We supply service robots to hospitals, banks and public offices, which rent them by the year. These customers want a greeter at the door: a wheeled, human-shaped robot with a touch screen on its chest. It welcomes visitors, prints a queue ticket, gestures with its arms and leads people along a mapped route. It should look like a friendly receptionist in a dress-like uniform with a hat, in the customer's colours.

It works indoors on dry, level floors among people who lean on the screen and pull at the arms. It must notice obstacles all round. Our technicians service it on site with hand tools, and one person must be able to change the battery.

Our software is laid out for a 13.3 inch display and 58 mm ticket paper. Our charging dock gives 42 V and 3 A through two contacts 48 mm apart, about 100 mm above the floor.

The maker is a small metalworking and plastics shop. It does not laminate fibreglass, and its tooling money is limited as below.

| Item | Target or limit |
|---|---|
| Volume | 150 a year |
| Size, arms down | at most 600 mm wide, 550 mm deep, 1,600 mm high |
| Mass | at most 45 kg |
| Travel | 1 m/s; door strips up to 2 mm |
| Emergency stop | within 0.5 m from 1 m/s; one failed switch contact must not defeat it |
| Running time | 10 h at 77 W average; recharged overnight |
| Arms | 0.2 kg in each hand; raised forward to at least 90° |
| Screen | middle 900 to 1,200 mm high; a 30 N press anywhere on the glass must not rock the robot |
| Cost | works cost up to €8,000; tooling up to €40,000 in all |

The designer's answer:

**Keeping a tall figure on its feet**

The press on the screen is the load that sizes this robot. It acts above a metre, on a body that has to be slim. So the heavy things go low: the 6 kg battery, the wheel motors and a steel base plate. Above them I want one light column and thin covers.

For support I compare two driven wheels held rigidly among four castors with two on springs. On a 2 mm strip, the front castors would lift rigid wheels by about 1 mm and the drive would be lost. Sprung wheels it is, with 6 mm of travel each way. Two 26 N springs and its own weight stand each wheel on about 80 N.

The castors go as far out as they can swing inside the foot band. I estimate the centre of mass 31 mm behind the neck's axis and 376 mm high, to be confirmed by weighing. With a rear castor's trail turned inward, it touches 152 mm behind that axis. The weight then holds the front down with 392 N × 0.121 m = 47 N·m. The sprung wheels take 160 N × 0.107 m = 17 N·m of that, which leaves 30.

The screen leans back 25°, so a 30 N press becomes 27 N backward and 13 N down. At the top of the glass that is 27 × 1.12 − 13 × 0.26, or 27 N·m. The front castors stay down. If I stretched the figure to the 1,600 mm allowed on the same base, the press would give about 30 N·m and use up the whole margin. I stay at 1,436 mm with the hat.

**Drive and battery in one low layer**

The battery is 200 mm wide and lies between the wheels, which leaves 57 mm from its side to each wheel's inner face. A geared motor of some 100 mm doesn't fit there, so I buy 5.5 inch hub motors. At 820°/s they run at 1 m/s. To climb the strip, the front castors carry about 140 N and need 60 N of push, or 2.1 N·m a wheel against 3 N·m rated.

Each axle is clamped in a milled aluminium carrier on two hardened 12 mm rods. The wheel's middle is 45 mm outboard of the rods, so its 80 N twists the carrier by 3.6 N·m. Ball bushes 57 mm long take this with little friction.

Ten hours at 77 W take 770 Wh. A pack of just that size, 37 V and 20.8 Ah, would fall short as it ages. To last 10 h when faded to 80%, it must start with 770 / 0.8 = 960 Wh, so I buy 26 Ah. The bay has no room for a quarter more bulk, so the cells are denser: 960 Wh in 6 kg is 160 Wh/kg, which lithium-ion packs reach. At 3 A it charges in about 9 h.

The lidar looks out through a 32 mm gap between base and skirt, low enough to see bags and ankles. It sees 270°. The rest is hidden by the shroud round the column's foot, so three of the eight ultrasonic pairs look backward.

**One column up through the waist**

Load-bearing covers would have to be thick and couldn't come off for service. I use a welded steel tube, 30 × 30 × 4 mm, whose foot spreads to four posts of the chassis. Under the press it gives about 0.8 mm at screen height. The 4 mm wall also takes M4 threads directly, so the sheet-steel formers and the computer tray need no nuts on the tube.

Two aluminium plates and four posts make the chest frame. The screen's bracket is screwed to the front posts, so the press bypasses the chest shell.

**Getting the arms past the screen**

The bezel reaches 158 mm to each side. With a plain lateral shoulder axis, the raised arm's inner side would be at about 145 mm and strike it. I could set the shoulders wider, but that spoils the figure. Sweeping each axis back by 10° puts the same spot at about 171 mm.

An arm weighs about 1 kg. Held out level it needs some 2 N·m, plus 0.8 for 0.2 kg at 0.42 m. A 2 N·m servo is too weak for that. I take a 3 N·m planetary gear motor and a 20:60 gear pair. The wheel sits between friction washers under 720 N of disc spring, set to slip at about 7 N·m, or 14 N at the fingertip. A visitor's pull then slips the clutch before it strips the gears. An encoder on the shaft itself keeps the position.

The two shoulder bearings are only 11 mm apart between centres. The overhung gear puts about 600 N on the nearer one at slip, which a 6804 carries. A sideways pull on the fingertip bypasses the clutch and adds about 44 N there for each newton. Some 50 N, which a visitor can pull, thus reaches a 6804's static rating of about 2.3 kN, so the bearings must sit further apart, and that is to be tested.

Elbows, neck yaw and nod use four of one bus servo, rated 2 N·m. An elbow needs about 1 N·m. One bent aluminium yoke serves both elbows and the head.

**Fifty-odd covers on a small tooling budget**

The big shells would suit fibreglass, which the shop doesn't do. I form them from ABS sheet with simple tools. The skirt widens all the way down and draws off in one piece. The hips are narrower at both ends than between, so they split into front and back.

About forty smaller shapes remain. Even at €3,000 a mould they would cost €120,000, three times the tooling limit. At 150 a year I print them: painted resin for the shells of chest and head, sintered nylon for those of the arms. Screws in resin that service undoes run in bonded brass inserts.

**Leads**

Power and data climb opposite sides of the column through grommets. Arm leads pass an 11 mm bore in each shoulder shaft. The neck shaft is open behind, so the head's leads reach its axis untouched and turning only twists them. At the elbow, three loose cores lie on the inside of the bend and slacken as it closes.

**Building and servicing it**

It goes together from the floor up: castors, wheel units, battery tray, deck, column, base covers, electronics, skirt, hips. The chest frame follows with its shoulder drives and neck, then the chest front, screen, control board and chest back, then arms and head.

The battery comes out behind after four door screws and two keeper screws. The waist band's front pulls off its magnets for a new paper roll. The lidar comes out downward on its own plate.

**What holds and what doesn't**

- Size: met, at 522 × 463 × 1,436 mm of 600 × 550 × 1,600. Mass: met, at 40 kg of 45.
- Speed and strips: met by calculation. Ballast at the very front would add some 55 N to the front castors' 140 N and take nearly all of the rated 3 N·m, so strips are to be tested with it.
- Stop: two switch contacts each cut their own power stage, and either stage cuts every drive. Braking at 1.3 m/s² takes 0.38 m. To be tested.
- Running time: met by calculation, with 12.5 h from a new pack and 10 h from one faded to 80%, which is then due for replacement. The pack's weight and running time are to be tested. Overnight charging: met, at 9 h. The contacts match the dock, 48 mm apart and about 100 mm up.
- Arms: met, with 110° of forward travel for the 90° asked and 2.8 N·m needed against the 7 at which the clutch slips. The fingers don't move, so a load has to be tied to the hand; whether that will do is still to be asked of the buyer.
- Screen: middle at 1,038 mm, between 900 and 1,200, met. Display (13.3 inch) and ticket paper (58 mm) suit the software. The press has 3 N·m to spare with the arms down, but arms swung 30° back with full hands use up most of it. As the centre of mass is an estimate, this is to be tested.
- Obstacles: lidar and ultrasonic pairs look all round at low level; gaps between the rear pairs are to be tested. Above the knee sensor, half a metre up, nothing spots table tops: a depth camera must. There is no bumper and no cliff sensor, so stairs must be walled off in the map. I limit backing up to 0.2 m/s, from which it brakes in about 15 mm. A bumper strip round the foot band must trigger the stop at a touch and yield that far, plus 2 mm for each 0.01 s that the stop takes to act. The charging contacts stand out hardly further than the band, so how the strip lets them reach the dock is to be worked out. Sensors must spot a drop at least 0.5 m ahead of the front castors: 0.38 m to brake and the rest to react.
- Battery change by one person and service with hand tools: to be tested, as is laying the 40 kg robot on its back for castors, hub motors and lidar.
- Cost: not costed, so printing, bought parts and the six forming tools are to be priced against €8,000 and €40,000 before release. Formed and printed covers, one servo type and one yoke serve it.

A steady push of about 45 N at chest height (47 N·m over 1.05 m), or as hard a pull forward along a raised arm, still tips it if the wheels hold. The 5 kg that the mass limit leaves could go in as ballast at the very front and raise the push, though not the pull, to just under 60 N. A leaning visitor can push harder, so that need is missed: base and castors must also reach further out, front and rear, within the 110 mm that the 440 mm deep foot has left, of which the bumper strip takes at least 2 × 15. Shared evenly, and at the full 45 kg, the other 80 mm hold about 68 N either way at best (441 N × (0.121 + 0.040) m over 1.05 m). So the wheels also give way soon above the 27 N of the press, to let the robot roll before it tips: while it stands, the driver holds the two with at most 2.2 N·m together, or 2.2 / 0.07 = 31 N, to which the castors add a little. Either alone may use its rated 3 N·m, as a press at the side of the glass also turns the robot: that puts 27 × 0.154 / 0.36 = 12 N more on the nearer wheel, which then needs (13.5 + 12) × 0.07 = 1.8 N·m. Sideways the wheels can't roll, and at most 392 × 0.18 / 1.05 = 67 N tips it over one of them, so how far the track must widen is to be worked out, and a push from the side is to be tested too. After an emergency stop the shorted windings only let it creep, and a quick shove can still tip it. How far the base reaches, with how much ballast, and whether the wheels yield in time is to be worked out and tested once the robot has been weighed and pressed. There is no holding brake: stopped on a slope, it creeps. The elbows have no slip clutch: 25 N down on the fingertip of a bent arm puts 25 × 0.28 = 7 N·m on a servo that stalls at 4. Unless its maker rates the gears for that, they need one. I estimate that the elbows can nip a finger with just under 60 N. A thin, taut sleeve must keep children's fingers out of the joint. Fully bent, cuff and forearm leave it little more than 1 mm, so fit and protection are to be tested. Nothing is sealed against water.

Not yet in the model that follows:
- Holding up release: longer base with ballast, wider track, bumper, drop sensors, elbow sleeves, elbow clutches unless the servo's gears are rated for the load, depth camera, wider-set shoulder bearings.

design.py (build123d, millimetres) builds the pieces and their assembly, and ends with product, the parts list, where each made piece names the folder of its shop programs. Part 1 of 5:

FILE: design.py
"""Wheeled reception robot with a chest screen. It faces -y; side 1 is its left, at +x."""

import functools
import math

from build123d import *


SIDES = (1, -1)
UP, DOWN, FRONT, BACK, LEFT, RIGHT = (0, 0, 1), (0, 0, -1), (0, -1, 0), (0, 1, 0), (1, 0, 0), (-1, 0, 0)
CUT, KEEP = Mode.SUBTRACT, Mode.INTERSECT
PITCH = {2.5: 0.45, 3: 0.5, 4: 0.7, 5: 0.8, 6: 1, 8: 1.25}  # ISO metric coarse threads
CLEAR = {2.5: 2.9, 3: 3.4, 4: 4.5, 5: 5.5, 6: 6.6, 8: 9}  # ISO 273 clearance holes
CLINCH = {4: (5.4, 7.9, 2), 6: (8.7, 11, 4)}  # self-clinching nuts: hole, body, height
PILOT = {2.2: 1.8, 2.9: 2.4, 3.5: 2.9}  # holes for tapping screws
INSERT = {3: (4, 6), 4: (5, 8)}  # threaded brass inserts: across, long
FAR = 1000


def pairs(*points):
    """Each point and its mirror image in x."""
    return [(side * x, *rest) for x, *rest in points for side in SIDES]


def both(places):
    """The places of the left side, then those of the right."""
    return [place for side in SIDES for place in places(side)]


def corners(width, height, x=0, y=0):
    return [(x + a * width / 2, y + b * height / 2) for a in SIDES for b in SIDES]


# Skins. A row is: z, half width, front, back, y of the widest line, fullness, depth of the front facet, x of the middle.
BASE = ((4, 261.5, -171, 269, 12, 2.15, 22, 0), (45, 259, -168, 266, 12, 2.15, 22, 0), (100, 252, -161, 258, 12, 2.15, 22, 0),
        (140, 242, -153, 247, 12, 2.15, 21, 0), (175, 228, -143, 233, 12, 2.15, 20, 0))
DRESS = ((180, 229, -154, 231, 8, 2.1, 17, 0), (222, 215, -143, 217, 8, 2.1, 16, 0), (304, 178, -118, 181, 8, 2.1, 13, 0),
         (385, 136, -92, 141, 8, 2.1, 10, 0), (450, 104, -74, 110, 8, 2.1, 7, 0), (505, 89, -66, 95, 8, 2.1, 4, 0),
         (570, 86, -64, 92, 8, 2.1, 3, 0), (628, 97, -67, 98, 8, 2.1, 3, 0), (709, 114, -73, 108, 8, 2.2, 3, 0),
         (770, 124, -77, 113, 8, 2.3, 4, 0), (808, 128, -77, 114, 8, 2.3, 4, 0), (835, 123, -75, 110, 8, 2.3, 4, 0),
         (895, 99, -68, 89, 8, 2.4, 3, 0))
CHEST = ((845, 99, -64, 85, 6, 2.5, 2, 0), (880, 102, -66, 87, 6, 2.5, 2, 0), (940, 111, -76, 92, 6, 2.5, 3, 0),
         (980, 122, -81, 93, 6, 2.5, 3, 0), (1015, 143, -83, 92, 6, 2.5, 3, 0), (1048, 166, -81, 88, 6, 2.6, 2, 0),
         (1085, 173, -75, 81, 6, 2.6, 1, 0), (1118, 171, -65, 71, 6, 2.6, 0, 0), (1133, 158, -55, 61, 6, 2.6, 0, 0),
         (1143, 118, -47, 51, 6, 2.5, 0, 0), (1151, 62, -40, 42, 2, 2.3, 0, 0))
HEAD = ((1181, 31, -48, 42, 0, 2.1, 0, 0), (1195, 46, -63, 55, 1, 2.1, 0, 0), (1215, 64, -75, 72, 3, 2.1, 0, 0),
        (1235, 78, -81, 85, 4, 2.1, 0, 0), (1258, 88, -84, 94, 5, 2.1, 0, 0), (1282, 93, -85, 98, 5, 2.1, 0, 0),
        (1310, 94, -86, 98, 5, 2.1, 0, 0), (1334, 89, -84, 90, 4, 2.1, 0, 0), (1348, 82, -79, 83, 3, 2, 0, 0),
        (1362, 73, -71, 75, 2, 2, 0, 0), (1400, 49, -47, 51, 2, 2, 0, 0), (1418, 29, -27, 31, 2, 2, 0, 0), (1427, 11, -9, 13, 2, 2, 0, 0))
NOSE = ((1236, 4, -79, -73, -76, 2, 0, 0), (1240, 10, -88, -70, -78, 2, 0, 0), (1246, 12, -93, -70, -79, 2, 0, 0),
        (1256, 10, -91, -72, -80, 2, 0, 0), (1270, 8, -87, -74, -80, 2, 0, 0), (1284, 5, -83, -76, -80, 2, 0, 0))
UPPER_ARM = ((-178, 29.5, -31, 31, 0, 2.2, 0, -9), (-150, 32, -34, 34, 0, 2.2, 0, -6), (-90, 35, -38, 38, 0, 2.2, 0, -1),
             (-40, 37, -40, 40, 0, 2.3, 0, 1), (-8, 39, -40, 40, 0, 2.3, 0, -1), (12, 39, -37, 37, 0, 2.3, 0, -5),
             (24, 35, -31, 31, 0, 2.3, 0, -10), (34, 26, -21, 21, 0, 2.2, 0, -15), (40, 13, -9, 9, 0, 2.1, 0, -19))  # from the shoulder
FOREARM = ((-145, 22, -23, 23, 0, 2.2, 0, -22), (-126, 24, -25, 25, 0, 2.2, 0, -18), (-86, 29.5, -29, 29, 0, 2.2, 0, -12),
           (-46, 32, -31, 31, 0, 2.2, 0, -6), (-10, 30.5, -30, 30, 0, 2.2, 0, -1.5), (8, 29, -28, 28, 0, 2.2, 0, -0.5),
           (17, 25.5, -23.5, 23.5, 0, 2.2, 0, 0), (22, 19, -16, 16, 0, 2.2, 0, 0), (24.5, 10, -7, 7, 0, 2.1, 0, 0))  # from the elbow
PALM = ((-72, 7, -27, 27, 0, 3, 0, -13), (-62, 10, -30, 30, 0, 3, 0, -10.5), (-45, 11.5, -29, 29, 0, 2.8, 0, -7.5),
        (-26, 13.5, -23, 23, 0, 2.4, 0, -4), (-12, 17, -19.5, 19.5, 0, 2, 0, -0.5), (-1, 18, -19, 19, 0, 2, 0, 0))  # from the wrist
TURNS, CREASE = (0, 10, 18, 27, 39, 55, 72, 90, 112, 135, 157, 180), 23  # degrees from the front: a section's points, the facet's edge
FORMED_WALL, RESIN_WALL, NYLON_WALL, TRIM = 3, 2.5, 2, 1.2
SEAM, BOND, BONDED_PLAY = 0.15, 0.1, 0.03  # half the gap between two shells; glue line; play for retaining compound
GROOVE_W, GROOVE_DEEP = 1, 0.6  # the lines on head and hands

# Chassis
PLATE_Z, PLATE_T, DECK_Z, DECK_T, DECK_BACK = 70, 4, 149, 3, 195
PLATE_TOP, DECK_TOP = PLATE_Z + PLATE_T, DECK_Z + DECK_T
POSTS, POST_FLATS, POST_THREAD = pairs((66, -112), (118, -44), (115, 116)), 14, 17
DECK_POSTS, SPINE_POSTS = POSTS[:2], POSTS[2:]
WHEEL_D, WHEEL_W, TRACK, AXLE_Y, AXLE_D, AXLE_FLATS = 140, 45, 360, 45, 16, 12  # 5.5 inch hub motor
CARRIER_X, CARRIER_W, CARRIER_L, NOSE_L, NOSE_LOW = 135, 28, 112, 44, -5.5
CLAMP_T, CLAMP_PITCH, WHEEL_TRAVEL = 8, 30, 6
CARRIER_LOW, CARRIER_HIGH = PLATE_TOP + WHEEL_TRAVEL - WHEEL_D / 2, DECK_Z - WHEEL_TRAVEL - WHEEL_D / 2  # the base plate and the deck are its stops
GUIDE_PITCH, GUIDE_D, GUIDE_SEAT, GUIDE_PLAY, BUSH_D, BUSH_L, BUSH_LIP = 84, 12, 10, 0.1, 21, 57, 14  # LM12L ball bush
GUIDES = corners(2 * CARRIER_X, GUIDE_PITCH, 0, AXLE_Y)
CARRIER_TOP = WHEEL_D / 2 + CARRIER_HIGH
SPRING_D, SPRING_WIRE, SPRING_FITTED, SPRING_FREE, SPRING_COILS = 18, 1.6, 45, 57, 7  # 26 N each: a wheel stands on 80 N, grip for its rated 3 N m
SPRING_PITCH, SPRING_POCKET, SPRING_LOW = 30, 20, DECK_Z - SPRING_FITTED
SPRINGS = corners(2 * CARRIER_X, SPRING_PITCH, 0, AXLE_Y)
# The castors stand as far out as they can swing inside the foot band. All four stay down under a 30 N press on the screen and up to 1.7 m/s2
CASTORS, CASTOR_HOLES, CASTOR_D, CASTOR_TRAIL, CASTOR_SEAT = pairs((104, -120), (131, 175)), 48, 50, 23, 66
BATTERY, BATTERY_Y, BATTERY_SHEET, STRAP_W, STRAP_PLAY, STRAP_SCREW_X = (200, 236, 64), 84, 1.5, 30, 1, 112.5
BATTERY_FRONT, BATTERY_BACK, TRAY_W, LIP_H, PAD_T, PAD_SQUEEZED = BATTERY_Y - BATTERY[1] / 2, BATTERY_Y + BATTERY[1] / 2, 160, 18, 3, 2
KEEPER_W, KEEPER_BACK, KEEPER_EAR, KEEPER_SCREWS = 170, 224, 30, pairs((30, 213))
LIDAR_D, LIDAR_H, LIDAR_Y, LIDAR_HOLES, LIDAR_OPENING = 70, 52, -95, 36, 73
LIDAR_PLATE, LIDAR_PLATE_HOLES, LIDAR_LEAD, HAND_HOLE = (104, 52), (90, 36), 16, (112, 80)
IMU_Y, IMU_HOLES = 140, 32
GROUND_AT, LUG_T = (-84, -52), 1.6
CABLE_SLOT, CABLE_SLOTS, EDGE_GUARD = (48, 20), ((0, -40), (0, 190)), 2

# Base covers
BAND_LOW, BAND_TOP, BAND_FLANGE, COVER_LOW, COVER_TOP, HEM = 16, 45, 36, 45.5, 165, 197
BAND_PILLARS = pairs((42, -142), (230, 45), (106, 224))
COVER_PILLARS, PILLAR_SHORT, PILLAR_LONG = pairs((46, -28), (165, 112), (60, 175)), 10, 40
SHROUD_WALL, SHROUD_NOSE, SHROUD_Y, SHROUD_R, SHROUD_CENTRE, SHROUD_DRAFT = 2, 36, -58, 211, 10, 4
SONAR_Z, SONAR_D, SONAR_PITCH, SONAR_X, SONAR_SIDE_Y = 86, 21, 29, 171, -7
SONAR_REAR_X, DOOR_SONAR_Z, DOCK_EYE_D = 205, 129, 12  # they watch the lidar's blind sector and find the dock
CONTACT_X, CONTACT_Z, CONTACT_D, CONTACT_H, CONTACT_L, CONTACT_SEAT, CONTACT_BLOCK = 24, 100, 22, 5, 18, 4.5, (90, 34, 7)
SWITCH_X, SWITCH_Z, SWITCH_D, SOCKET_D = 135, 100, 19, 16
DOOR, DOOR_R, DOOR_Z, DOOR_WALL, DOOR_GAP, DOOR_SCREWS = (210, 72), 6, 108, 4, 0.6, (140, 32)  # the battery's door

# Spine and what it carries
SPINE, SPINE_WALL, SPINE_R, SPINE_Y, SPINE_PLATE_T, SPINE_TOP, SPINE_HEAD, SPINE_BOLTS, SPINE_WINDOW = 30, 4, 6, 30, 5, 880, 64, 46, 70
SPINE_BACK = SPINE_Y + SPINE / 2
FOOT_T, FOOT_END, FOOT_WAIST, COUNTERSINK_M6 = 8, 14, (72, 46), 13.5
SHEET = 2
HEM_PLATE_Z = COVER_TOP + PILLAR_LONG + SHROUD_WALL
SKIRT_SCREWS, SKIRT_SCREW_Z = (115, 160, -160, -115), 224  # degrees from the front
POWER_BOARD, POWER_BOARD_AT, POWER_BOARD_HOLES = (100, 130), (-115, 25), (90, 120)
POWER_PORTS = {"battery": (26, -52), "wheels": (34, -31), "servos": (37, -14), "shoulders": (37, 0), "computers": (37, 24),
               "stop": (37, 42), "main": (10, 54), "dock": (-12, 54), "socket": (-28, 54), "chassis": (43, -44), "brake": (41, 12), "signals": (-35, -6)}
CONVERTERS, CONVERTER, CONVERTER_HOLES = ((112, -55), (112, 5), (112, 65)), (64, 52, 22), 76
DRIVER, DRIVER_Y, DRIVER_HOLES = (120, 76, 32), -90, (110, 50)
ITX, ITX_Z, TRAY_SCREWS_Z = 170, 335, (285, 385)
ITX_HOLES = [(ITX / 2 - x, y - ITX / 2) for x, y in ((6.35, 10.16), (163.83, 33.02), (6.35, 165.1), (163.83, 165.1))]  # mini-ITX, from the corner of its socket edge
FORMERS_Z, FORMER_W, FORMER_FRONT, FORMER_BACK, FORMER_SCREWS = (640, 778), 112, -50, 70, (12, 26)  # they pass through the knee trim
CLEAT_DROP, CLEAT_H, CLEAT_FRONT_X, CLEAT_BACK_X, HARNESS_X = 13, 16, 27, 40, 29
HARNESS_GROMMET, NECK_GROMMET = (20, 15, 25), (16, 12, 20)  # hole, bore, flange
PRINTER, PRINTER_Y, PRINTER_FEET = (80, 68, 64), -26, corners(96, 30, 0, -16)
PRINTER_Z = FORMERS_Z[1] + 2 * SHEET
MAGNET_X, MAGNET_Z, MAGNET_Y, BAND_SCREW_X, BAND_SCREW_Z, BAND_SCREW_Y = 63, 816, -54, 50, 842, 78
PEG_D, PEG_L, PEG_Z, CHUTE_Y, CHUTE_MOUTH = 4, 6, 829, PRINTER_Y - PRINTER[1] / 2 - 1, (74, 10)

# Trim lines, as half outlines in x and z
KNEE_Z, KNEE_SIDE_Z, KNEE_TRIM_H, KNEE_SENSOR_D, KNEE_SENSOR_Y = 497, 568, 8, 28, -69
KNEE_SLOPE, KNEE_END_SLOPE, KNEE_TIP_R, KNEE_SIDE_R = 49, 12, 37, 18
KNEE_SOCKET, KNEE_SOCKET_Z = (10, 5, 9), 501  # the sensor's plug lies inside the trim
WAIST_LOW, WAIST_HIGH = ((49, 792), (123, 832)), ((41, 856), (80, 877))
CHEVRON, CHEVRON_H, CHEVRON_T, PAPER_SLOT, PAPER_Z = ((39, 892), (116, 941)), 8, 2.2, (72, 5), 823
DRESS_SPLIT, CHEST_SPLIT, CHEST_LOW, CHEST_BACK_LOW, CHEST_TOP = 8, 5, 854, 870, 1151

# Chest frame
FRAME_T, FRAME_POST, FRONT_POST, BACK_POST, TOP_PLATE_Z, TOP_PLATE_T = 4, 12, (60, -42), (38, 48), 1116, 5
FRAME_LOW = SPINE_TOP + FRAME_T
FRAME_POSTS, CHEST_CABLE_AT, NECK_CABLE_Y = pairs(FRONT_POST, BACK_POST), (60, 26), 26
CHEST_SCREWS_Z, SCREEN_SCREWS_Z = (928, 1096), (998, 1066)
ARM_BOARD, ARM_BOARD_Y, ARM_BOARD_HOLES = (90, 60), -4, (80, 50)
CONTROL_BOARD, CONTROL_BOARD_Z, CONTROL_BOARD_HOLES, BOARD_T, BOARD_PILLAR = (96, 76), 982, (2 * BACK_POST[0], 66), 1.6, 8
CONTROL_PORTS = {"left motor": (-42, -15), "left elbow": (-42, 1), "left encoder": (-42, 16), "right motor": (42, -15), "right elbow": (42, 1),
                 "right encoder": (42, 16), "neck yaw": (-7, 32), "lights": (7, 32), "neck pitch": (21, 32),
                 "24 V": (-20, -29), "7.4 V": (-5, -29), "link": (16, -32)}
STOP_AT, STOP_PANEL, STOP_PAD, STOP_HOLE, STOP_KEY = (0, 84, 1058), 5, 46, 22.3, (3.2, 13)  # IEC 60947-5-1 hole with its keyway
POWER_AT, POWER_PANEL, POWER_PAD, POWER_HOLE = (-66, 85, 1058), 10, 32, 19.2
SPEAKER_AT, SPEAKER_HOLES, BAFFLE, BAFFLE_BORE = (0, -69, 955), 33, 44, 35
READER_AT, READER_SIZE, READER_DEEP = (98, -22), (50, 30, 5), 6

# Shoulder drive; s runs inward along the axis from the arm's middle
SHOULDER = (184, 10, 1082)
SWEEP = 10  # the axis is swept back so that the raised arm passes the screen
ARM_FLAT, CHEST_FLAT = 25, 27
HOUSING_S, HOUSING, HOUSING_SCREWS, MOTOR_PILLARS, MOTOR_PILLAR = 35, (64, 68, 20), 24, (48, 54), 18
MOTOR_DOWEL, MOTOR_DOWELS = (4, 30), pairs((27.5, -20))  # they set the gears' centres
BEARING_6804, BEARING_6806, BEARING_683 = (20, 32, 7), (30, 42, 7), (3, 7, 3)
MODULE, GEAR_TEETH, PINION_TEETH, GEAR_W, BACKLASH, PINION_HUB = 1, 60, 20, 8, 0.08, (17, 5.5)
PINION_SCREW, MOTOR_FLAT, MOTOR_PLAY = 2.5, 3, 0.02  # from the teeth; from the motor's axis; off the motor's shaft
GEAR_CENTRES = MODULE * (GEAR_TEETH + PINION_TEETH) / 2
SPACER, SPACER_D, CLUTCH_D, CLUTCH_T, DISC_SPRING_H, NUT_H, KEY_FLAT = 4, 23.5, 38, 2, 1.85, 6, 8.5
SEAT_D, SEAT_DEEP, SEAT_LIP = BEARING_6804[1] - 0.02, 2 * BEARING_6804[2] + SPACER, 29  # N7
RETAINER_T, RETAINER_SCREWS = 1.5, corners(14, 40)
STOP_PIN, STOP_PIN_R, STOP_PIN_TURN = (8, 40), 23, 50  # the arm's link meets a pin 2 degrees past each end of its range
SHOULDER_OPENING = 2 * STOP_PIN_R + STOP_PIN[0] + 3
CLUTCH_S = HOUSING_S + SEAT_DEEP + SPACER
GEAR_S = CLUTCH_S + 2 * CLUTCH_T
SPRINGS_S = GEAR_S + GEAR_W + 2 * CLUTCH_T
NUT_WASHER_S = SPRINGS_S + 2 * DISC_SPRING_H
MOTOR_PLATE_S, MOTOR_PLATE_T, MOTOR_PILOT, MOTOR_PCD, MOTOR_SHAFT = HOUSING_S + HOUSING[2] + MOTOR_PILLAR, 3, 22, 28, 8
MOTOR_S = MOTOR_PLATE_S + MOTOR_PLATE_T
ENCODER_S, ENCODER_EARS, ENCODER_BORE = MOTOR_S + PILLAR_SHORT, 52, 15
SHAFT_D, SHAFT_BORE, SHAFT_OUT, SHAFT_IN, SHAFT_FLAT_S, SHAFT_THREAD_S, SHAFT_SCREWS = 23.5, 11, 23, 95, 13, 75, (3, 16)  # the bore passes a JST EH plug
EPAULETTE, EPAULETTE_AT, EPAULETTE_SLOPE = (80, 40, 5), (121, 5, 1144), 11

# Arms, measured from the shoulder, the elbow and the wrist
ELBOW, WRIST, CUFF_LOW, UPPER_ARM_LOW = (-10, 0, -206), (-22, 0, -145), -172.5, -169
CUFF_LINE = ((-45, -132), (-30, -151), (-8, -162), (12, -159), (30, -146))
CAP_LINE = ((-48, -52), (-35, -38), (-22, -20), (-11, -3), (4, 7), (19.5, 12))
UPPER_LINK_T, UPPER_SCREWS, LINK_T, FOREARM_SCREWS = 6, ((3, -34), (-3, -92), (-8, -146)), 3, ((-7, -52), (-13, -92))
SERVO_END, SERVO_L, SERVO_W, SERVO_H, SERVO_SPAN, HORN_PCD = 11, 46, 28, 34, 40, 14  # bus servo
SERVO_FACE_HOLES, SERVO_SIDE_HOLES = corners(14, 21, 24), corners(12, 18, 22)
YOKE_T, YOKE_W, YOKE_REACH, YOKE_SCREWS, IDLER_SEAT = 2.5, 22, 36, 26, round(BEARING_683[1] + BONDED_PLAY, 2)
SPIGOT_D, SPIGOT_L = 20, 20
ELBOW_LEAD_X = -(SERVO_SPAN + SERVO_H) / 4  # midway between the servo and the yoke's inner leg
FINGERS = ((-22, 0.93), (-7.5, 1), (7, 0.95), (21, 0.78))  # y and length
FINGER_JOINTS = ((0, 0, 6.6), (-9, -25, 6.3), (-16, -44, 5.8), (-19.5, -59, 5.2))  # x, z and radius from the knuckle
KNUCKLE, THUMB = (-13, -69), ((-7, -13, -26, 10), (-14, -31, -55, 7.6), (-21, -38, -80, 6.6), (-27, -39, -96, 5.6))
PALM_LINES = (-11, -60)  # at the wrist and across the knuckles

# Neck and head
COLLAR_D, COLLAR_TOP, COLLAR_BORE, COLLAR_PCD, COLLAR_SLOT = 70, 1161, 56, 63, (28, 12)
NECK_D, NECK_BORE, NECK_FLOOR, SLEEVE_SCREW_Z, PITCH_Z = 36, 20, 5.5, 1175, 1218
NECK_FLOAT = 1  # the shaft stands on the servo's horn, with its shoulder clear of the bearing, whose ring is bonded where it comes to lie
NECK_NOTCH_Y, NECK_NOTCH_Z = 2, (1126, 1148)  # the shaft is open behind, so that the head's leads reach its axis untouched
NECK_LUG_Z, NECK_PIN, NECK_PIN_R, NECK_PIN_TURN = 1128, (5, 16), 18.2, 66  # a screw's head meets a pin 2 degrees past each end of the yaw
COLLAR_LOW, NECK_LOW, NECK_TOP = TOP_PLATE_Z + TOP_PLATE_T, TOP_PLATE_Z + (SERVO_SPAN - SERVO_H) / 2, PITCH_Z - YOKE_REACH
HEAD_SPLIT, NECK_OPENING = 4, (27.5, 43)
HEAD_SCREWS = ((0, 1274), (30, 1336), (-30, 1336))
EYE_LINE = ((17, 1281), (20, 1303), (35, 1315), (54, 1305), (66, 1278), (58, 1260), (40, 1255), (23, 1261))
PUPIL_AT, PUPIL = (39, 1280), (24, 40, 4)
MOUTH_Z, MOUTH = 1222, (32, 10)
EAR_AT, EAR_D, EAR_X, EAR_POCKET, EAR_FLOOR_X, EAR_RING_H, EAR_CAP_D = (4, 1295), 78, 94, 62, 84, 6, 56
EAR_LINE_D, BROW_LINE = 96, ((6, 1388), (46, 1356))
LIGHT_BOARD_D, LIGHT_BOARD_HOLES, LIGHT_PORT_PITCH, EYE_BOARD_Y, EAR_BOARD_Y = 42, 26, 5.4, -52, -1
CAMERA_Z, CAMERA_WINDOW_D, CAMERA_Y, CAMERA_HOLES = 1374, 14, -44, 21
HAT_Y, HAT_LOW, HAT_TOP, BRIM_R, BRIM_TOP, BRIM_FRONT_TOP = 2, 1347, 1436, 103, 1385, 1357
CROWN, HAT_BAND_Z, HAT_SCREWS, HAT_GRIP = ((77.5, 1360), (68, HAT_TOP)), (1361, 1390), (150, -150), 2.3

# Screen; u, v and w run right, up and out from the middle of the glass
SCREEN_AT, SCREEN_LEAN, GLASS, LCD = (0, -151.5, 1037.5), 25, (308, 191, 2), (298, 179, 4)
BEZEL_W, BEZEL_LOW, BEZEL_HIGH, HUMP_TOP, HUMP_W, BEZEL_T, SCREEN_T = 316, -100, 110, 122, 120, 10, 26
WINDOW_V, LONG_WINDOW, SMALL_WINDOW, WINDOW_H, WINDOW_T = 111, (-32, 36), (23, 9), 9, 2
BEZEL_SCREWS, VESA = pairs((136, -78), (136, 78)), 75
BRACKET_W, BRACKET_H, SCREEN_NECK, CHEST_WINDOW = 96, 92, (150, 972, 1084), (140, 980, 1078)
FACE_CAMERA_U, FACE_CAMERA_HOLES, LENS_D, SCREEN_DRAFT = -6, 92, 6.5, 3
MIC_STRIP, MIC_DEEP, MIC_PITCH, MIC_PORT, GASKET_T = (108, 10), 17.5, 20, 2, 1  # six microphones along the top of the screen

SCREEN = Location(SCREEN_AT, (90 - SCREEN_LEAN, 0, 0))


def arm_frame(side):
    return Location((side * SHOULDER[0], *SHOULDER[1:]), (0, 0, side * SWEEP))


def outward(side):
    """The arm's frame, with +x away from the body on either side."""
    return arm_frame(side) * Rot(0, 0, 0 if side > 0 else 180)


def drive_frame(side, s=0):
    """On the shoulder's axis, s inside the arm's middle: +z inward, +y up."""
    return outward(side) * Location(Plane((-s, 0, 0), FRONT, RIGHT))


def epaulette_frame(side):
    return Location((side * EPAULETTE_AT[0], *EPAULETTE_AT[1:]), (0, 0, 0 if side > 0 else 180)) * Rot(0, EPAULETTE_SLOPE, 0)


# ---------------------------------------------------------------- features

def ring(z, half, front, back, mid, n, facet, x):
    """The points of one section, from the middle of the back round by +x."""
    points = []
    for turn in (*TURNS[::-1], *(-t for t in TURNS[1:-1])):
        s, c = math.sin(math.radians(turn)), math.cos(math.radians(turn))
        r = (abs(s) ** n + abs(c) ** n) ** (-1 / n)
        y = mid - r * c * (mid - front + facet if c > 0 else back - mid) + facet * max(1 - (turn / CREASE) ** 2, 0)
        points.append(Vector(x + half * r * s, y, z))
    return points


def faired(rows, step):
    """Rows at even steps, on curves that pass through the given ones and never overshoot them."""
    runs = [math.hypot(b[0] - a[0], max(abs(v - u) for u, v in zip(a[1:4], b[1:4]))) for a, b in zip(rows, rows[1:])]
    rates = [[(v - u) / h for u, v in zip(a, b)] for a, b, h in zip(rows, rows[1:], runs)]
    slopes = [rates[0], *([2 * p * q / (p + q) if p * q > 0 else 0 for p, q in zip(a, b)] for a, b in zip(rates, rates[1:])), rates[-1]]
    count, out = round(sum(runs) / step), []
    for i in range(count + 1):
        s, k = i * sum(runs) / count, 0
        while k < len(runs) - 1 and s > runs[k]:
            s, k = s - runs[k], k + 1
        t, h = s / runs[k], runs[k]
        out.append([(1 + 2 * t) * (1 - t) ** 2 * a + t * (1 - t) ** 2 * h * p + t * t * (3 - 2 * t) * b + t * t * (t - 1) * h * q
                    for a, b, p, q in zip(rows[k], rows[k + 1], slopes[k], slopes[k + 1])])
    return out


STEPS = {BASE: 35, DRESS: 32, CHEST: 20, HEAD: 20, NOSE: 7, UPPER_ARM: 13, FOREARM: 10, PALM: 12}


@functools.cache
def skin(rows, inset=0.0):
    """The smooth solid through rows, or what lies inset inside it; an end stays at its height where the skin is steep, and moves in too where it is nearly flat."""
    grid = [ring(*row) for row in faired(rows, STEPS[rows])]
    knots = [180 - t for t in (*TURNS[::-1], *(-t for t in TURNS[1:]))]
    wires = []
    for i, row in enumerate(grid):
        below, above = grid[max(i - 1, 0)], grid[min(i + 1, len(grid) - 1)]
        line = Edge.make_spline(row, periodic=True, parameters=knots)
        points = [p + line.tangent_at(p).cross(b - a).normalized() * inset for p, a, b in zip(row, below, above)]
        if i in (0, len(grid) - 1):
            level = sum(p.Z for p in points) / len(points)
            points = [Vector(p.X, p.Y, level) if abs(level - row[0].Z) > 0.6 * abs(inset) else p + (b - a) * ((row[0].Z - p.Z) / (b.Z - a.Z))
                      for p, a, b in zip(points, below, above)]
        wires.append(Wire([Edge.make_spline(points, periodic=True, parameters=knots)]))
    return Solid.make_loft(wires)


def rim(rows, z, inset):
    """A face bounded by arcs that follows the skin at height z, inset inside it."""
    height, half, front, back, *rest = min(faired(rows, 1), key=lambda row: abs(row[0] - z))
    p = ring(0, half - inset, front + inset, back - inset, *rest)
    order = [*range(0, 9), 9, 10, 12, 13, *range(14, len(p)), 0]
    arcs = [order[i:i + 3] for i in range(0, 8, 2)] + [[8, 9, 10], [10, 11, 12], [12, 13, 14]] + [order[i:i + 3] for i in range(13, 20, 2)]
    return Face(Wire([Edge.make_three_point_arc(*(p[i] for i in arc)) for arc in arcs]))


def spot(solid, start, way):
    """The plane where a ray first meets the solid: z along the outward normal, x level."""
    point, normal = min(solid.find_intersection_points(Axis(start, way)), key=lambda hit: (hit[0] - Vector(start)).length)
    normal = normal if normal.dot(Vector(way)) < 0 else -normal
    return Plane(point, Vector(UP).cross(normal), normal)


def round_about(solid, centre, turn):
    """The spot that lies turn degrees from the front, seen from centre."""
    way = Vector(math.sin(math.radians(turn)), -math.cos(math.radians(turn)), 0)
    return spot(solid, Vector(centre) + way * FAR, -way)


def slab(x=(-FAR, FAR), y=(-FAR, FAR), z=(-FAR, 2 * FAR)):
    (x0, x1), (y0, y1), (z0, z1) = sorted(x), sorted(y), sorted(z)
    return Solid.make_box(x1 - x0, y1 - y0, z1 - z0, Plane((x0, y0, z0)))


def rods(starts, way, d, length, mode=Mode.ADD):
    """Round bosses, or with CUT holes, from each start along way."""
    add([Solid.make_cylinder(d / 2, length, Plane(Vector(start), z_dir=way)) for start in starts], mode=mode)


def tapped(starts, way, d, depth):
    """Blind threaded holes, drilled three pitches deeper than the thread."""
    rods(starts, way, d, depth, CUT)
    rods(starts, way, round(d - PITCH[d], 2), depth + 3 * PITCH[d], CUT)


def insert_seats(starts, way, d):
    """Blind holes for bonded inserts, with room for the screw's tip."""
    across, length = INSERT[d]
    rods(starts, way, across + BOND, length + 2, CUT)


def holes(points, d):
    with Locations(*points):
        Circle(d / 2, mode=CUT)


def outline(points, radius=0, mode=Mode.ADD):
    """A polygon in the sketch, with rounded corners."""
    face = Face(Wire.make_polygon(points))
    face = face if face.normal_at().Z > 0 else -face
    add(face.fillet_2d(radius, face.vertices()) if radius else face, mode=mode)


def turned(profile):
    """Revolves the points (radius, z) about z."""
    add(Solid.revolve(Face(Wire.make_polygon([(r, 0, z) for r, z in profile])), 360, Axis.Z))


def bend(plane, start, end, angle, t):
    """Bends sheet up (or down) at the edge from start to end, the metal on its left, at an inside radius of t. Gives the leg's plane: y runs out along it."""
    a, b = plane.from_local_coords(start), plane.from_local_coords(end)
    along, normal = (b - a).normalized(), plane.z_dir
    axis = Axis(a + normal * (2 * t if angle > 0 else -t), -along if angle > 0 else along)
    add(Solid.revolve(Face(Wire.make_polygon([a, b, b + normal * t, a + normal * t])), abs(angle), axis))
    middle = axis.position + ((a + b) / 2 - axis.position).rotate(Axis((0, 0, 0), axis.direction), abs(angle))
    return Plane(middle, -along, normal.rotate(Axis((0, 0, 0), axis.direction), abs(angle)))


def tab(plane, width, length, t, bores=(), radius=3):
    """A leg on a bend's plane, with round corners and holes (x, y, d)."""
    with BuildSketch(plane, mode=Mode.PRIVATE) as leg:
        Rectangle(width, length, align=(Align.CENTER, Align.MIN))
        fillet(leg.vertices().group_by(Axis.Y)[-1], radius)
        for x, y, d in bores:
            holes([(x, y)], d)
    extrude(leg.sketch, t, dir=plane.z_dir)


def through_y(edges):
    """The solid that a closed outline, drawn in x and z, sweeps along y."""
    return Solid.extrude(Face(Wire(edges)).moved(Pos(0, -FAR / 2, 0)), (0, FAR, 0))


def under(line, lift=0.0):
    """All that lies below a straight-legged trim line, mirrored about x = 0 and level beyond its ends."""
    half = [(x, 0, z + lift) for x, z in (*line, (FAR, line[-1][1]))] + [(FAR, 0, -FAR)]
    return through_y(Wire.make_polygon([(-x, y, z) for x, y, z in half[::-1]] + half).edges())


def under_edges(edges):
    """All that lies below a run of edges whose x and y stand for x and z, level beyond its ends."""
    a, b = edges[0] @ 0, edges[-1] @ 1
    rest = Wire.make_polygon([b, (FAR, b.Y), (FAR, -FAR), (-FAR, -FAR), (-FAR, a.Y), a], close=False)
    return through_y([Plane.XZ * edge for edge in (*edges, *rest.edges())])


def under_curve(points):
    return under_edges([Edge.make_spline(list(points))])


def knee_edges(offset):
    """The middle of the knee trim, a V with a round tip and round shoulders, moved square to itself by offset."""
    normal = lambda angle: Vector(0, 1).rotate(Axis.Z, angle)
    up, end = normal(KNEE_SLOPE), normal(KNEE_END_SLOPE)
    rise = KNEE_SIDE_Z - KNEE_Z - KNEE_TIP_R * (1 - up.Y) - KNEE_SIDE_R * (end.Y - up.Y)
    tip = Vector(0, KNEE_Z + KNEE_TIP_R)
    shoulder = tip - up * (KNEE_TIP_R + KNEE_SIDE_R) + Vector(-up.Y / up.X, 1) * rise
    right = [tip - up * (KNEE_TIP_R - offset), *(shoulder + way.normalized() * (KNEE_SIDE_R + offset) for way in (up, up + end, end))]
    left = [Vector(-p.X, p.Y) for p in right]
    return [Edge.make_three_point_arc(*left[:0:-1]), Edge.make_line(left[1], left[0]), Edge.make_three_point_arc(left[0], (0, KNEE_Z + offset), right[0]),
            Edge.make_line(*right[:2]), Edge.make_three_point_arc(*right[1:])]


@functools.cache
def under_knee(offset):
    """All that lies below an edge of the knee trim: a V in front, level at the back."""
    edges = knee_edges(offset)
    return (under_edges(edges) & slab(y=(-FAR, DRESS_SPLIT))).fuse(slab(y=(DRESS_SPLIT, FAR / 2), z=(-FAR, (edges[0] @ 0).Y))).clean()


def mirrored(part):
    with BuildPart() as other:
        add(mirror(part, Plane.YZ, mode=Mode.PRIVATE))
    return other.part


# ---------------------------------------------------------------- base covers

@functools.cache
def sonar_seats():
    """Front, front corners, sides and rear corners of the base cover; the last is in the battery's door."""
    base = skin(BASE)
    return [spot(base, (0, -FAR, SONAR_Z), BACK), *(spot(base, (side * SONAR_X, -FAR, SONAR_Z), BACK) for side in SIDES),
            *(spot(base, (side * FAR, SONAR_SIDE_Y, SONAR_Z), (-side, 0, 0)) for side in SIDES),
            *(spot(base, (side * SONAR_REAR_X, FAR, SONAR_Z), FRONT) for side in SIDES), spot(base, (0, FAR, DOOR_SONAR_Z), FRONT)]


@functools.cache
def rear_seats():
    """The two charging contacts, the main switch and the charging socket, each with the hole that it needs."""
    ports = ((CONTACT_X, CONTACT_Z, CLEAR[6]), (-CONTACT_X, CONTACT_Z, CLEAR[6]), (SWITCH_X, SWITCH_Z, SWITCH_D + 0.5), (-SWITCH_X, SWITCH_Z, SOCKET_D + 0.5))
    return [(spot(skin(BASE), (x, FAR, z), FRONT), d) for x, z, d in ports]


def sonar_holes(seats):
    return [(seat.shift_origin(seat.from_local_coords((side * SONAR_PITCH / 2, 0))), SONAR_D) for seat in seats for side in SIDES]


def base_holes():
    """Where each hole in the base cover's side starts, with its diameter."""
    return sonar_holes(sonar_seats()[:-1]) + rear_seats()[2:]


def contact_face():
    """The face of the contact block, midway between the contacts."""
    one, other = (seat for seat, d in rear_seats()[:2])
    return Plane((one.origin + other.origin) / 2, LEFT, one.z_dir + other.z_dir).offset(CONTACT_BLOCK[2])


def base_pan(top, inset, radius):
    """The base's skin up to a flat top with a rounded edge."""
    with BuildPart() as pan:
        add(skin(BASE, inset))
        add(slab(z=(top - inset, FAR)), mode=CUT)
        fillet(pan.faces().sort_by(Axis.Z)[-1].edges(), radius - inset)
    return pan.part


@functools.cache
def spine_openings():
    with BuildSketch() as openings:
        with Locations((0, SPINE_Y)):
            RectangleRounded(SPINE_WINDOW, SPINE_WINDOW, 6)
        with Locations(*CABLE_SLOTS):
            SlotOverall(*CABLE_SLOT)
        with Locations(*COVER_PILLARS):
            Circle(CLEAR[4] / 2)
    return openings.sketch


def door_prism(gap):
    """The door's outline, less gap all round, through the back of the base."""
    with BuildPart() as prism:
        with BuildSketch(Plane.XZ.offset(-BATTERY_BACK)):
            with Locations((0, DOOR_Z)):
                RectangleRounded(DOOR[0] - 2 * gap, DOOR[1] - 2 * gap, DOOR_R - gap)
        extrude(amount=-100)
    return prism.part


def door_screws(y):
    return [(x, y, z) for x, z in corners(*DOOR_SCREWS, 0, DOOR_Z)]


def make_base_cover():
    with BuildPart() as cover:
        add(base_pan(COVER_TOP, 0, 5))
        add(base_pan(COVER_TOP, FORMED_WALL, 5), mode=CUT)
        add(slab(z=(0, COVER_LOW)), mode=CUT)
        with BuildSketch(Plane.XY.offset(COVER_TOP)):
            add(spine_openings())
            with Locations((0, LIDAR_Y)):
                Circle(LIDAR_OPENING / 2)
        extrude(amount=2 * FORMED_WALL, both=True, mode=CUT)
        add([Solid.make_cylinder(d / 2, 14, seat.offset(-10)) for seat, d in base_holes()], mode=CUT)
        add(door_prism(0), mode=CUT)
    return cover.part


def make_battery_door():
    """Lies flush in the base cover and carries the charging contacts, the dock receiver and an ultrasonic pair."""
    with BuildPart() as room:
        add(skin(BASE, DOOR_WALL))
        rods(door_screws(KEEPER_BACK), BACK, 14, 60, CUT)
    with BuildPart() as door:
        add(skin(BASE))
        add(door_prism(DOOR_GAP), mode=KEEP)
        add(room.part, mode=CUT)
        rods(door_screws(KEEPER_BACK), BACK, CLEAR[4], 4, CUT)
        rods(door_screws(KEEPER_BACK + 4), BACK, 8.5, 60, CUT)
        for seat, d in rear_seats()[:2]:
            rods([seat.offset(4).origin], -seat.z_dir, d, 14, CUT)
            rods([seat.offset(-DOOR_WALL + 0.2).origin], -seat.z_dir, 32, 3, CUT)  # a flat for the terminal
        add([Solid.make_cylinder(d / 2, 14, seat.offset(-10)) for seat, d in sonar_holes(sonar_seats()[-1:])], mode=CUT)
        rods([contact_face().origin], -contact_face().z_dir, DOCK_EYE_D + 1, 20, CUT)
    return door.part


@functools.cache
def band_opening():
    with BuildSketch() as opening:
        add(rim(BASE, BAND_TOP, BAND_FLANGE))
        with Locations(*CASTORS):
            Circle(CASTOR_TRAIL + CASTOR_D / 2 - 3)
    return opening.sketch


def make_foot_band():
    with BuildPart() as band:
        add(base_pan(BAND_TOP, 0, 4))
        add(base_pan(BAND_TOP, FORMED_WALL, 4), mode=CUT)
        add(slab(z=(0, BAND_LOW)), mode=CUT)
        with BuildSketch(Plane.XY.offset(BAND_TOP)):  # the flange
            add(band_opening())
            with Locations(*BAND_PILLARS):
                Circle(CLEAR[4] / 2)
        extrude(amount=2 * FORMED_WALL, both=True, mode=CUT)
    return band.part


def shroud_block(inset, low):
    """The sector behind the lidar's 270 degrees of view, with draft."""
    top, faces = HEM_PLATE_Z - inset, []
    for z in (low, top):
        back = inset + (z - COVER_TOP) * math.tan(math.radians(SHROUD_DRAFT))
        nose, y = SHROUD_NOSE - back * math.tan(math.pi / 8), SHROUD_Y + back
        with BuildSketch(Plane.XY.offset(z)) as plan:
            outline([(nose, y), (nose + 300, y + 300), (-nose - 300, y + 300), (-nose, y)])
            with Locations((0, SHROUD_CENTRE)):
                Circle(SHROUD_R - back, mode=KEEP)
            fillet(plan.vertices(), 12 - back)
        faces.append(plan.sketch.face())
    with BuildPart() as block:
        loft(faces, ruled=True)
        fillet(block.faces().sort_by(Axis.Z)[-1].edges(), 4 - inset)
    return block.part


def make_lidar_shroud():
    with BuildPart() as shroud:
        add(shroud_block(0, COVER_TOP + 0.4))
        add(shroud_block(SHROUD_WALL, COVER_TOP - 1), mode=CUT)
        with BuildSketch(Plane.XY.offset(HEM_PLATE_Z)):
            add(spine_openings())
        extrude(amount=2 * SHROUD_WALL, both=True, mode=CUT)
    return shroud.part


def make_contact_block():
    face = contact_face()
    with BuildPart() as block:
        with BuildSketch(face):
            RectangleRounded(*CONTACT_BLOCK[:2], 12)
            Circle(DOCK_EYE_D / 2 + BOND, mode=CUT)
        extrude(amount=-15)
        add(skin(BASE, -BOND), mode=CUT)
        for seat, d in rear_seats()[:2]:
            rods([seat.offset(CONTACT_SEAT).origin], seat.z_dir, CONTACT_D + 1, 8, CUT)
            rods([seat.offset(-2).origin], seat.z_dir, d, 12, CUT)
    return block.part


# ---------------------------------------------------------------- dress

@functools.cache
def skirt_seats():
    """The inside of the skirt at each of its screws; z points out."""
    return [round_about(skin(DRESS, FORMED_WALL), (0, DRESS_SPLIT, SKIRT_SCREW_Z), turn) for turn in SKIRT_SCREWS]


def make_skirt():
    with BuildPart() as skirt:
        add(skin(DRESS))
        add(under_knee(-KNEE_TRIM_H / 2 - BOND).cut(slab(z=(0, HEM))), mode=KEEP)
        add(skin(DRESS, FORMED_WALL), mode=CUT)
        add([Solid.make_cylinder(CLEAR[4] / 2, 8, seat.offset(-2)) for seat in skirt_seats()], mode=CUT)
    return skirt.part


def knee_boss(grow):
    return Solid.make_cylinder(KNEE_SENSOR_D / 2 + grow, 12, Plane((0, KNEE_SENSOR_Y - grow, KNEE_Z), LEFT, BACK))


def make_knee_trim():
    """A bead between skirt and hips, on a sleeve that locates both."""
    reach = KNEE_TRIM_H / 2 + 7
    with BuildPart() as bead:
        add(skin(DRESS, -1))
        add(under_knee(KNEE_TRIM_H / 2).cut(under_knee(-KNEE_TRIM_H / 2)), mode=KEEP)
    with BuildPart() as trim:
        with BuildSketch(Plane.XY.offset(KNEE_Z - 20)):
            add(rim(DRESS, KNEE_SIDE_Z - 8, FORMED_WALL + 0.8))
        extrude(amount=120)
        add(under_knee(reach).cut(under_knee(-reach)), mode=KEEP)
        add(bead.part)
        add(knee_boss(0).cut(under_knee(-KNEE_TRIM_H / 2)))  # the sensor's seat
        with BuildSketch(Plane.XY.offset(KNEE_Z - 30)):
            add(rim(DRESS, KNEE_SIDE_Z - 8, FORMED_WALL + 2.8))
        extrude(amount=140, mode=CUT)
        with BuildSketch(Plane.XZ.offset(-KNEE_SENSOR_Y)):
            with Locations((0, KNEE_SOCKET_Z)):
                Rectangle(KNEE_SOCKET[0] + 2, KNEE_SOCKET[1] + 2)
        extrude(amount=-20, mode=CUT)
    return trim.part


def hip_shell(way):
    with BuildPart() as shell:
        add(skin(DRESS))
        add((under(WAIST_LOW, -2 * SEAM) if way < 0 else slab(z=(0, WAIST_LOW[-1][1] - 2 * SEAM))), mode=KEEP)
        add(slab(y=(DRESS_SPLIT + way * SEAM, way * FAR)), mode=KEEP)
        add(under_knee(KNEE_TRIM_H / 2 + 2 * SEAM), mode=CUT)
        add(skin(DRESS, FORMED_WALL), mode=CUT)
        if way > 0:
            rods(cleat_screws(CLEAT_BACK_X, FORMER_BACK), BACK, 9, 60, CUT)
        else:
            add(knee_boss(2 * SEAM), mode=CUT)  # the shell draws off past the sensor
    return shell.part


def make_hip_front():
    return hip_shell(-1)


def make_hip_back():
    return hip_shell(1)


def cleat_screws(x, y, levels=FORMERS_Z):
    return [(side * x, y, z - CLEAT_DROP) for z in levels for side in SIDES]


def cleat(z, way):
    """A bar that is glued into a hip shell and screwed to the former at z."""
    x, y = (CLEAT_FRONT_X, FORMER_FRONT) if way < 0 else (CLEAT_BACK_X, FORMER_BACK)
    screws = cleat_screws(x, y, [z])
    with BuildPart() as bar:
        add(slab((-x - 9, x + 9), (y, way * 150), (z - CLEAT_DROP - CLEAT_H / 2, z - CLEAT_DROP + CLEAT_H / 2)))
        add(slab((9 - x, x - 9), (y, y + way * 8)), mode=CUT)
        add(skin(DRESS, FORMED_WALL + BOND), mode=KEEP)
        if way < 0:
            rods(screws, FRONT, PILOT[3.5], 11.5, CUT)
        else:
            rods(screws, BACK, CLEAR[4], 4, CUT)
            rods([(a, b + 4, c) for a, b, c in screws], BACK, 9, 60, CUT)
    return bar.part


def make_knee_cleat_front():
    return cleat(FORMERS_Z[0], -1)


def make_knee_cleat_back():
    return cleat(FORMERS_Z[0], 1)


def make_hip_cleat_front():
    return cleat(FORMERS_Z[1], -1)


def make_hip_cleat_back():
    return cleat(FORMERS_Z[1], 1)


def waist_band(way):
    """Half of the band; its top has a ledge that closes against the chest."""
    if way < 0:
        top, ledge, low = under(WAIST_HIGH), under(WAIST_HIGH, -RESIN_WALL), under(WAIST_LOW)
        bosses, pegs = pairs((MAGNET_X, MAGNET_Y, MAGNET_Z)), pairs((MAGNET_X, MAGNET_Y, PEG_Z))
    else:
        top, ledge, low = (slab(z=(0, z)) for z in (WAIST_HIGH[-1][1], WAIST_HIGH[-1][1] - RESIN_WALL, WAIST_LOW[-1][1]))
        bosses = pairs((BAND_SCREW_X, BAND_SCREW_Y, BAND_SCREW_Z))
    with BuildPart() as room:
        add(skin(DRESS, RESIN_WALL))
        add(ledge, mode=KEEP)
        rods(bosses, (0, way, 0), 14 if way < 0 else 13, 60, CUT)
        if way < 0:
            rods(pegs, FRONT, PEG_D + 4, 60, CUT)
            add(slab((-CHUTE_MOUTH[0] / 2 - 2, CHUTE_MOUTH[0] / 2 + 2), (CHUTE_Y, -FAR), (PAPER_Z - CHUTE_MOUTH[1] / 2 - 2, PAPER_Z + CHUTE_MOUTH[1] / 2 + 2)), mode=CUT)
    with BuildPart() as band:
        add(skin(DRESS))
        add(top.cut(low) & slab(y=(DRESS_SPLIT + way * SEAM, way * FAR)), mode=KEEP)
        add(room.part, mode=CUT)
        add(skin(CHEST, -0.6) & slab(z=(CHEST_LOW - 1, 900)), mode=CUT)
        if way < 0:
            rods(bosses, FRONT, 10.2, 3, CUT)
            with BuildSketch(Plane.XZ.offset(40)):  # for 58 mm paper
                with Locations((0, PAPER_Z)):
                    RectangleRounded(*PAPER_SLOT, 1.5)
            extrude(amount=60, mode=CUT)
            for y, size in ((CHUTE_Y, CHUTE_MOUTH), (CHUTE_Y - 12, PAPER_SLOT)):  # a funnel leads the ticket from the printer's mouth to the slot
                with BuildSketch(Plane.XZ.offset(-y)):
                    with Locations((0, PAPER_Z)):
                        RectangleRounded(*size, 1.5)
            loft(mode=CUT)
            rods(pegs, BACK, PEG_D - 0.2, PEG_L)  # they take a pull on the ticket
        else:
            rods(bosses, BACK, CLEAR[4], 4, CUT)
            rods([(x, y + 4, z) for x, y, z in bosses], BACK, 8.5, 60, CUT)
    return band.part


def make_waist_band_front():
    return waist_band(-1)


def make_waist_band_back():
    return waist_band(1)


# ---------------------------------------------------------------- chest

def chest_half(way, bosses, boss_d, inside, pads=()):
    """A chest shell with flat shoulder walls, ribs and bosses. The solids inside grow from its wall; pads (x, y, z, d, t) are flat panels for buttons."""
    with BuildPart() as room:
        add(skin(CHEST, RESIN_WALL))
        add(slab(z=(CHEST_TOP - RESIN_WALL, 2 * FAR)), mode=CUT)
        add([outward(side) * slab(x=(-CHEST_FLAT - RESIN_WALL, 100)) for side in SIDES], mode=CUT)
        rods(bosses, (0, way, 0), boss_d, 80, CUT)
        add([slab((x - 1, x + 1), (y + way * 4, way * 150), (z - 12, z + 12)) for x, y, z in bosses], mode=CUT)  # ribs
        add(inside, mode=CUT)
        for x, y, z, d, t in pads:
            rods([(x, y - t, z)], BACK, d, 30, CUT)
    with BuildPart() as shell:
        add(skin(CHEST))
        add([epaulette_frame(side) * slab((-36, 36), (-17, 17), (-12, -BOND)) for side in SIDES])
        add([epaulette_frame(side) * slab((-44, 44), (-22, 22), (-BOND, 20)) for side in SIDES], mode=CUT)
        add([outward(side) * slab(x=(-CHEST_FLAT, 100)) for side in SIDES], mode=CUT)
        for x, y, z, d, t in pads:
            rods([(x, y - t, z)], BACK, d - 5, t)
            rods([(x, y, z)], BACK, d - 5, 20, CUT)
        add(slab(y=(CHEST_SPLIT + way * SEAM, way * FAR), z=(CHEST_LOW if way < 0 else CHEST_BACK_LOW, 2 * FAR)), mode=KEEP)
        add(room.part, mode=CUT)
        rods([(0, 0, CHEST_TOP - 15)], UP, COLLAR_D + 1, 30, CUT)
        add([drive_frame(side, CHEST_FLAT - 5) * Solid.make_cylinder(SHOULDER_OPENING / 2, 8) for side in SIDES], mode=CUT)
    return shell.part


def post_screws(post, way, levels=CHEST_SCREWS_Z):
    """Points on the face of a pair of chest posts that looks along way."""
    return [(side * post[0], post[1] + way * FRAME_POST / 2, z) for z in levels for side in SIDES]


def speaker_screws():
    return [(x, SPEAKER_AT[1], z) for x, z in corners(SPEAKER_HOLES, SPEAKER_HOLES, SPEAKER_AT[0], SPEAKER_AT[2])]


@functools.cache
def reader_seat():
    """Under the top of the chest, before the left epaulette, where the visitor lays a card; z points in."""
    top = spot(skin(CHEST), (*READER_AT, 2 * FAR), DOWN).offset(-READER_DEEP)
    return Location(Plane(top.origin, Vector(BACK).cross(top.z_dir), -top.z_dir))


def make_chest_front():
    """The speaker seals against a baffle and sounds forward, from under the screen; the chest is its box."""
    bosses, (x, y, z), (long, wide, _) = post_screws(FRONT_POST, -1), SPEAKER_AT, READER_SIZE
    baffle = slab((x - BAFFLE / 2, x + BAFFLE / 2), (y, -150), (z - BAFFLE / 2, z + BAFFLE / 2)).cut(Solid.make_cylinder(BAFFLE_BORE / 2, 30, Plane(SPEAKER_AT, z_dir=FRONT)))
    pad = reader_seat() * slab((-long / 2, long / 2), (-wide / 2, wide / 2), (-2 * READER_DEEP, 0))
    with BuildPart() as shell:
        add(chest_half(-1, bosses, 10, [baffle, pad]))  # baffle and reader's pad
        insert_seats(bosses, FRONT, 4)
        rods(speaker_screws(), FRONT, PILOT[2.9], 6.3, CUT)
        width, low, high = CHEST_WINDOW
        with BuildSketch(Plane.XZ.offset(55)):  # window and grille, behind the screen
            with Locations((0, (low + high) / 2)):
                RectangleRounded(width, high - low, 6)
            for rise, length in ((-7.5, 30), (-2.5, 33), (2.5, 33), (7.5, 30), (12.5, 22)):
                with Locations((x, z + rise)):
                    SlotOverall(length, 3)
        extrude(amount=50, mode=CUT)
    return shell.part

def make_chest_back():
    """The buttons' nuts stand clear on its inside; two deep ribs take a blow on the stop button."""
    bosses, (x, y, z) = post_screws(BACK_POST, 1), STOP_AT
    ribs = [slab((a - 1, a + 1), (b + 4, 150), (z - STOP_PAD / 2, c)) for a, b, c in bosses[2:]]
    with BuildPart() as shell:
        add(chest_half(1, bosses, 13, ribs, [(*STOP_AT, STOP_PAD, STOP_PANEL), (*POWER_AT, POWER_PAD, POWER_PANEL)]))
        rods(bosses, BACK, CLEAR[4], 4, CUT)
        rods([(a, b + 4, c) for a, b, c in bosses], BACK, 8.5, 60, CUT)
        rods([STOP_AT], FRONT, STOP_HOLE, STOP_PANEL, CUT)
        add(slab((x - STOP_KEY[0] / 2, x + STOP_KEY[0] / 2), (y - STOP_PANEL, y), (z, z + STOP_KEY[1])), mode=CUT)
        rods([POWER_AT], FRONT, POWER_HOLE, POWER_PANEL, CUT)
        with BuildSketch(Plane.XZ.offset(-80)):
            with Locations((0, CONTROL_BOARD_Z + 20)):  # vents
                with GridLocations(50, 8, 2, 4):
                    SlotOverall(40, 3)
        extrude(amount=-30, mode=CUT)
    return shell.part


def make_chest_trim():
    with BuildPart() as trim:
        add(skin(CHEST, -CHEVRON_T))
        add(under(CHEVRON, CHEVRON_H).cut(under(CHEVRON)) & slab(y=(-FAR, CHEST_SPLIT - 2)), mode=KEEP)
        add(skin(CHEST, -BOND), mode=CUT)
    return trim.part


def make_epaulette():
    length, width, thick = EPAULETTE
    with BuildPart() as strap:
        with BuildSketch() as plan:
            outline([(length / 2, width / 2), (12 - length / 2, width / 2 - 2), (-length / 2 - 2, 0), (12 - length / 2, 2 - width / 2), (length / 2, -width / 2)], 3)
        extrude(amount=thick)
        fillet(strap.faces().sort_by(Axis.Z)[-1].edges(), 1)
        with BuildSketch(Plane.XY.offset(thick)):  # the field inside the piping
            add(plan.sketch)
            offset(amount=-4, kind=Kind.INTERSECTION)
        extrude(amount=-1.5, mode=CUT)
        with Locations((17 - length / 2, 0, thick)):  # the button
            Cylinder(6, 6)
        fillet(strap.faces().sort_by(Axis.Z)[-1].edges(), 2)
    return strap.part


# ---------------------------------------------------------------- screen, in its own frame

def screen_outline(inset=0.0):
    half, hump = BEZEL_W / 2 - inset, HUMP_W / 2 - inset / 4
    right = [(half, BEZEL_LOW + inset), (half, BEZEL_HIGH - inset), (hump + 22, BEZEL_HIGH - inset), (hump, HUMP_TOP - inset)]
    with BuildSketch() as plan:
        outline(right + [(-u, v) for u, v in right[::-1]])
        fillet(plan.vertices().filter_by_position(Axis.Y, 0, FAR), 14 - inset)
        fillet(plan.vertices().group_by(Axis.Y)[0], max(5 - inset, 1.5))
    return plan.sketch.face()


def make_screen_bezel():
    windows = [(*LONG_WINDOW, 4), (*SMALL_WINDOW, 0.5)]
    floor = -GLASS[2] - LCD[2] - 1
    with BuildPart() as bezel:
        extrude(screen_outline(), -BEZEL_T)
        fillet(bezel.faces().sort_by(Axis.Z)[-1].edges(), 1.5)
        with BuildSketch():
            Rectangle(GLASS[0] + 0.6, GLASS[1] + 0.6)
        extrude(amount=-GLASS[2] - BOND, mode=CUT)
        with BuildSketch():
            Rectangle(LCD[0] + 1, LCD[1] + 1)
        extrude(amount=floor, mode=CUT)
        with BuildSketch():  # a web stays behind the panel
            RectangleRounded(250, 140, 10)
        extrude(amount=-BEZEL_T, mode=CUT)
        for depth, grow in ((WINDOW_T + BOND, 0.4), (BEZEL_T, -2)):
            with BuildSketch():
                for u, width, radius in windows:
                    with Locations((u, WINDOW_V)):
                        RectangleRounded(width + grow, WINDOW_H + grow, max(radius + grow / 2, 0.5))
            extrude(amount=-depth, mode=CUT)
        rods([(u, v, -BEZEL_T) for u, v in BEZEL_SCREWS], DOWN, 8, 8)
        insert_seats([(u, v, -BEZEL_T - 8) for u, v in BEZEL_SCREWS], UP, 3)
        rods([(FACE_CAMERA_U + side * FACE_CAMERA_HOLES / 2, WINDOW_V, -BEZEL_T) for side in SIDES], UP, PILOT[2.2], 7, CUT)
    return bezel.part


def screen_pan(inset):
    with BuildPart() as pan:
        loft([screen_outline(inset).moved(Pos(0, 0, -BEZEL_T + bool(inset))), screen_outline(inset + SCREEN_DRAFT).moved(Pos(0, 0, inset - SCREEN_T))], ruled=True)
    return pan.part


@functools.cache
def microphone_seat():
    """On the inside of the screen's top wall; z points in."""
    wall = spot(screen_pan(RESIN_WALL), (0, FAR, -MIC_DEEP), FRONT)
    return Location(Plane(wall.origin, LEFT, -wall.z_dir))


def microphones():
    return [((k - 2.5) * MIC_PITCH, 0) for k in range(6)]


def make_microphone_gasket():
    """Seals each microphone to its own port, and carries the strip free of the shell's noise."""
    with BuildPart() as gasket:
        with BuildSketch():
            RectangleRounded(*MIC_STRIP, 1)
            holes(microphones(), MIC_PORT + 1.5)
        extrude(amount=GASKET_T)
    return gasket.part


def make_screen_back():
    width, low, high = SCREEN_NECK
    with BuildPart() as neck:  # closes the gap to the chest, round the bracket
        with BuildSketch(Plane.XZ.offset(50)):
            with Locations((0, (low + high) / 2)):
                RectangleRounded(width, high - low, 10)
                RectangleRounded(width - 2 * RESIN_WALL, high - low - 2 * RESIN_WALL, 10 - RESIN_WALL, mode=CUT)
        extrude(amount=130)
        add(skin(CHEST, -1), mode=CUT)
        add(SCREEN * slab(z=(1 - SCREEN_T, FAR)), mode=CUT)
    floor, seat = RESIN_WALL - SCREEN_T, -BEZEL_T - 8
    with BuildPart() as back:
        add(screen_pan(0))
        add(screen_pan(RESIN_WALL), mode=CUT)
        add(SCREEN.inverse() * neck.part)
        with BuildSketch(Plane.XY.offset(floor)):  # ribs round the VESA 75 pattern
            with GridLocations(0, 100, 1, 2):
                Rectangle(240, 2)
            with GridLocations(100, 0, 2, 1):
                Rectangle(2, 150)
        extrude(amount=7)
        rods([(u, v, floor) for u, v in corners(VESA, VESA)], UP, 14, 2.5)
        rods([(u, v, -SCREEN_T) for u, v in corners(VESA, VESA)], UP, CLEAR[4], 8, CUT)
        rods([(0, 0, -SCREEN_T)], UP, 30, 8, CUT)
        rods([(u, v, floor) for u, v in BEZEL_SCREWS], UP, 11, seat - floor)
        rods([(u, v, -SCREEN_T) for u, v in BEZEL_SCREWS], UP, 6.5, SCREEN_T + seat - 3, CUT)
        rods([(u, v, seat) for u, v in BEZEL_SCREWS], DOWN, 3.2, 4, CUT)
        add([microphone_seat() * Solid.make_cylinder(MIC_PORT / 2, 6, Plane((x, y, -5))) for x, y in microphones()], mode=CUT)
    return back.part


def window(width, radius):
    with BuildPart() as pane:
        with BuildSketch():
            RectangleRounded(width, WINDOW_H, radius)
        extrude(amount=WINDOW_T)
    return pane.part


def make_long_window():
    return window(LONG_WINDOW[1], 4)


def make_small_window():
    return window(SMALL_WINDOW[1], 0.5)


# ---------------------------------------------------------------- arm covers; the left ones are drawn, the right ones are their mirror images

def shoulder_flat(inset):
    """What is taken off the upper arm so that it turns past the chest."""
    return through_y(Wire.make_polygon([(inset - ARM_FLAT, 0, 60), (inset - ARM_FLAT, 0, -62), (inset - 43, 0, -115), (-80, 0, -115), (-80, 0, 60)]).edges())
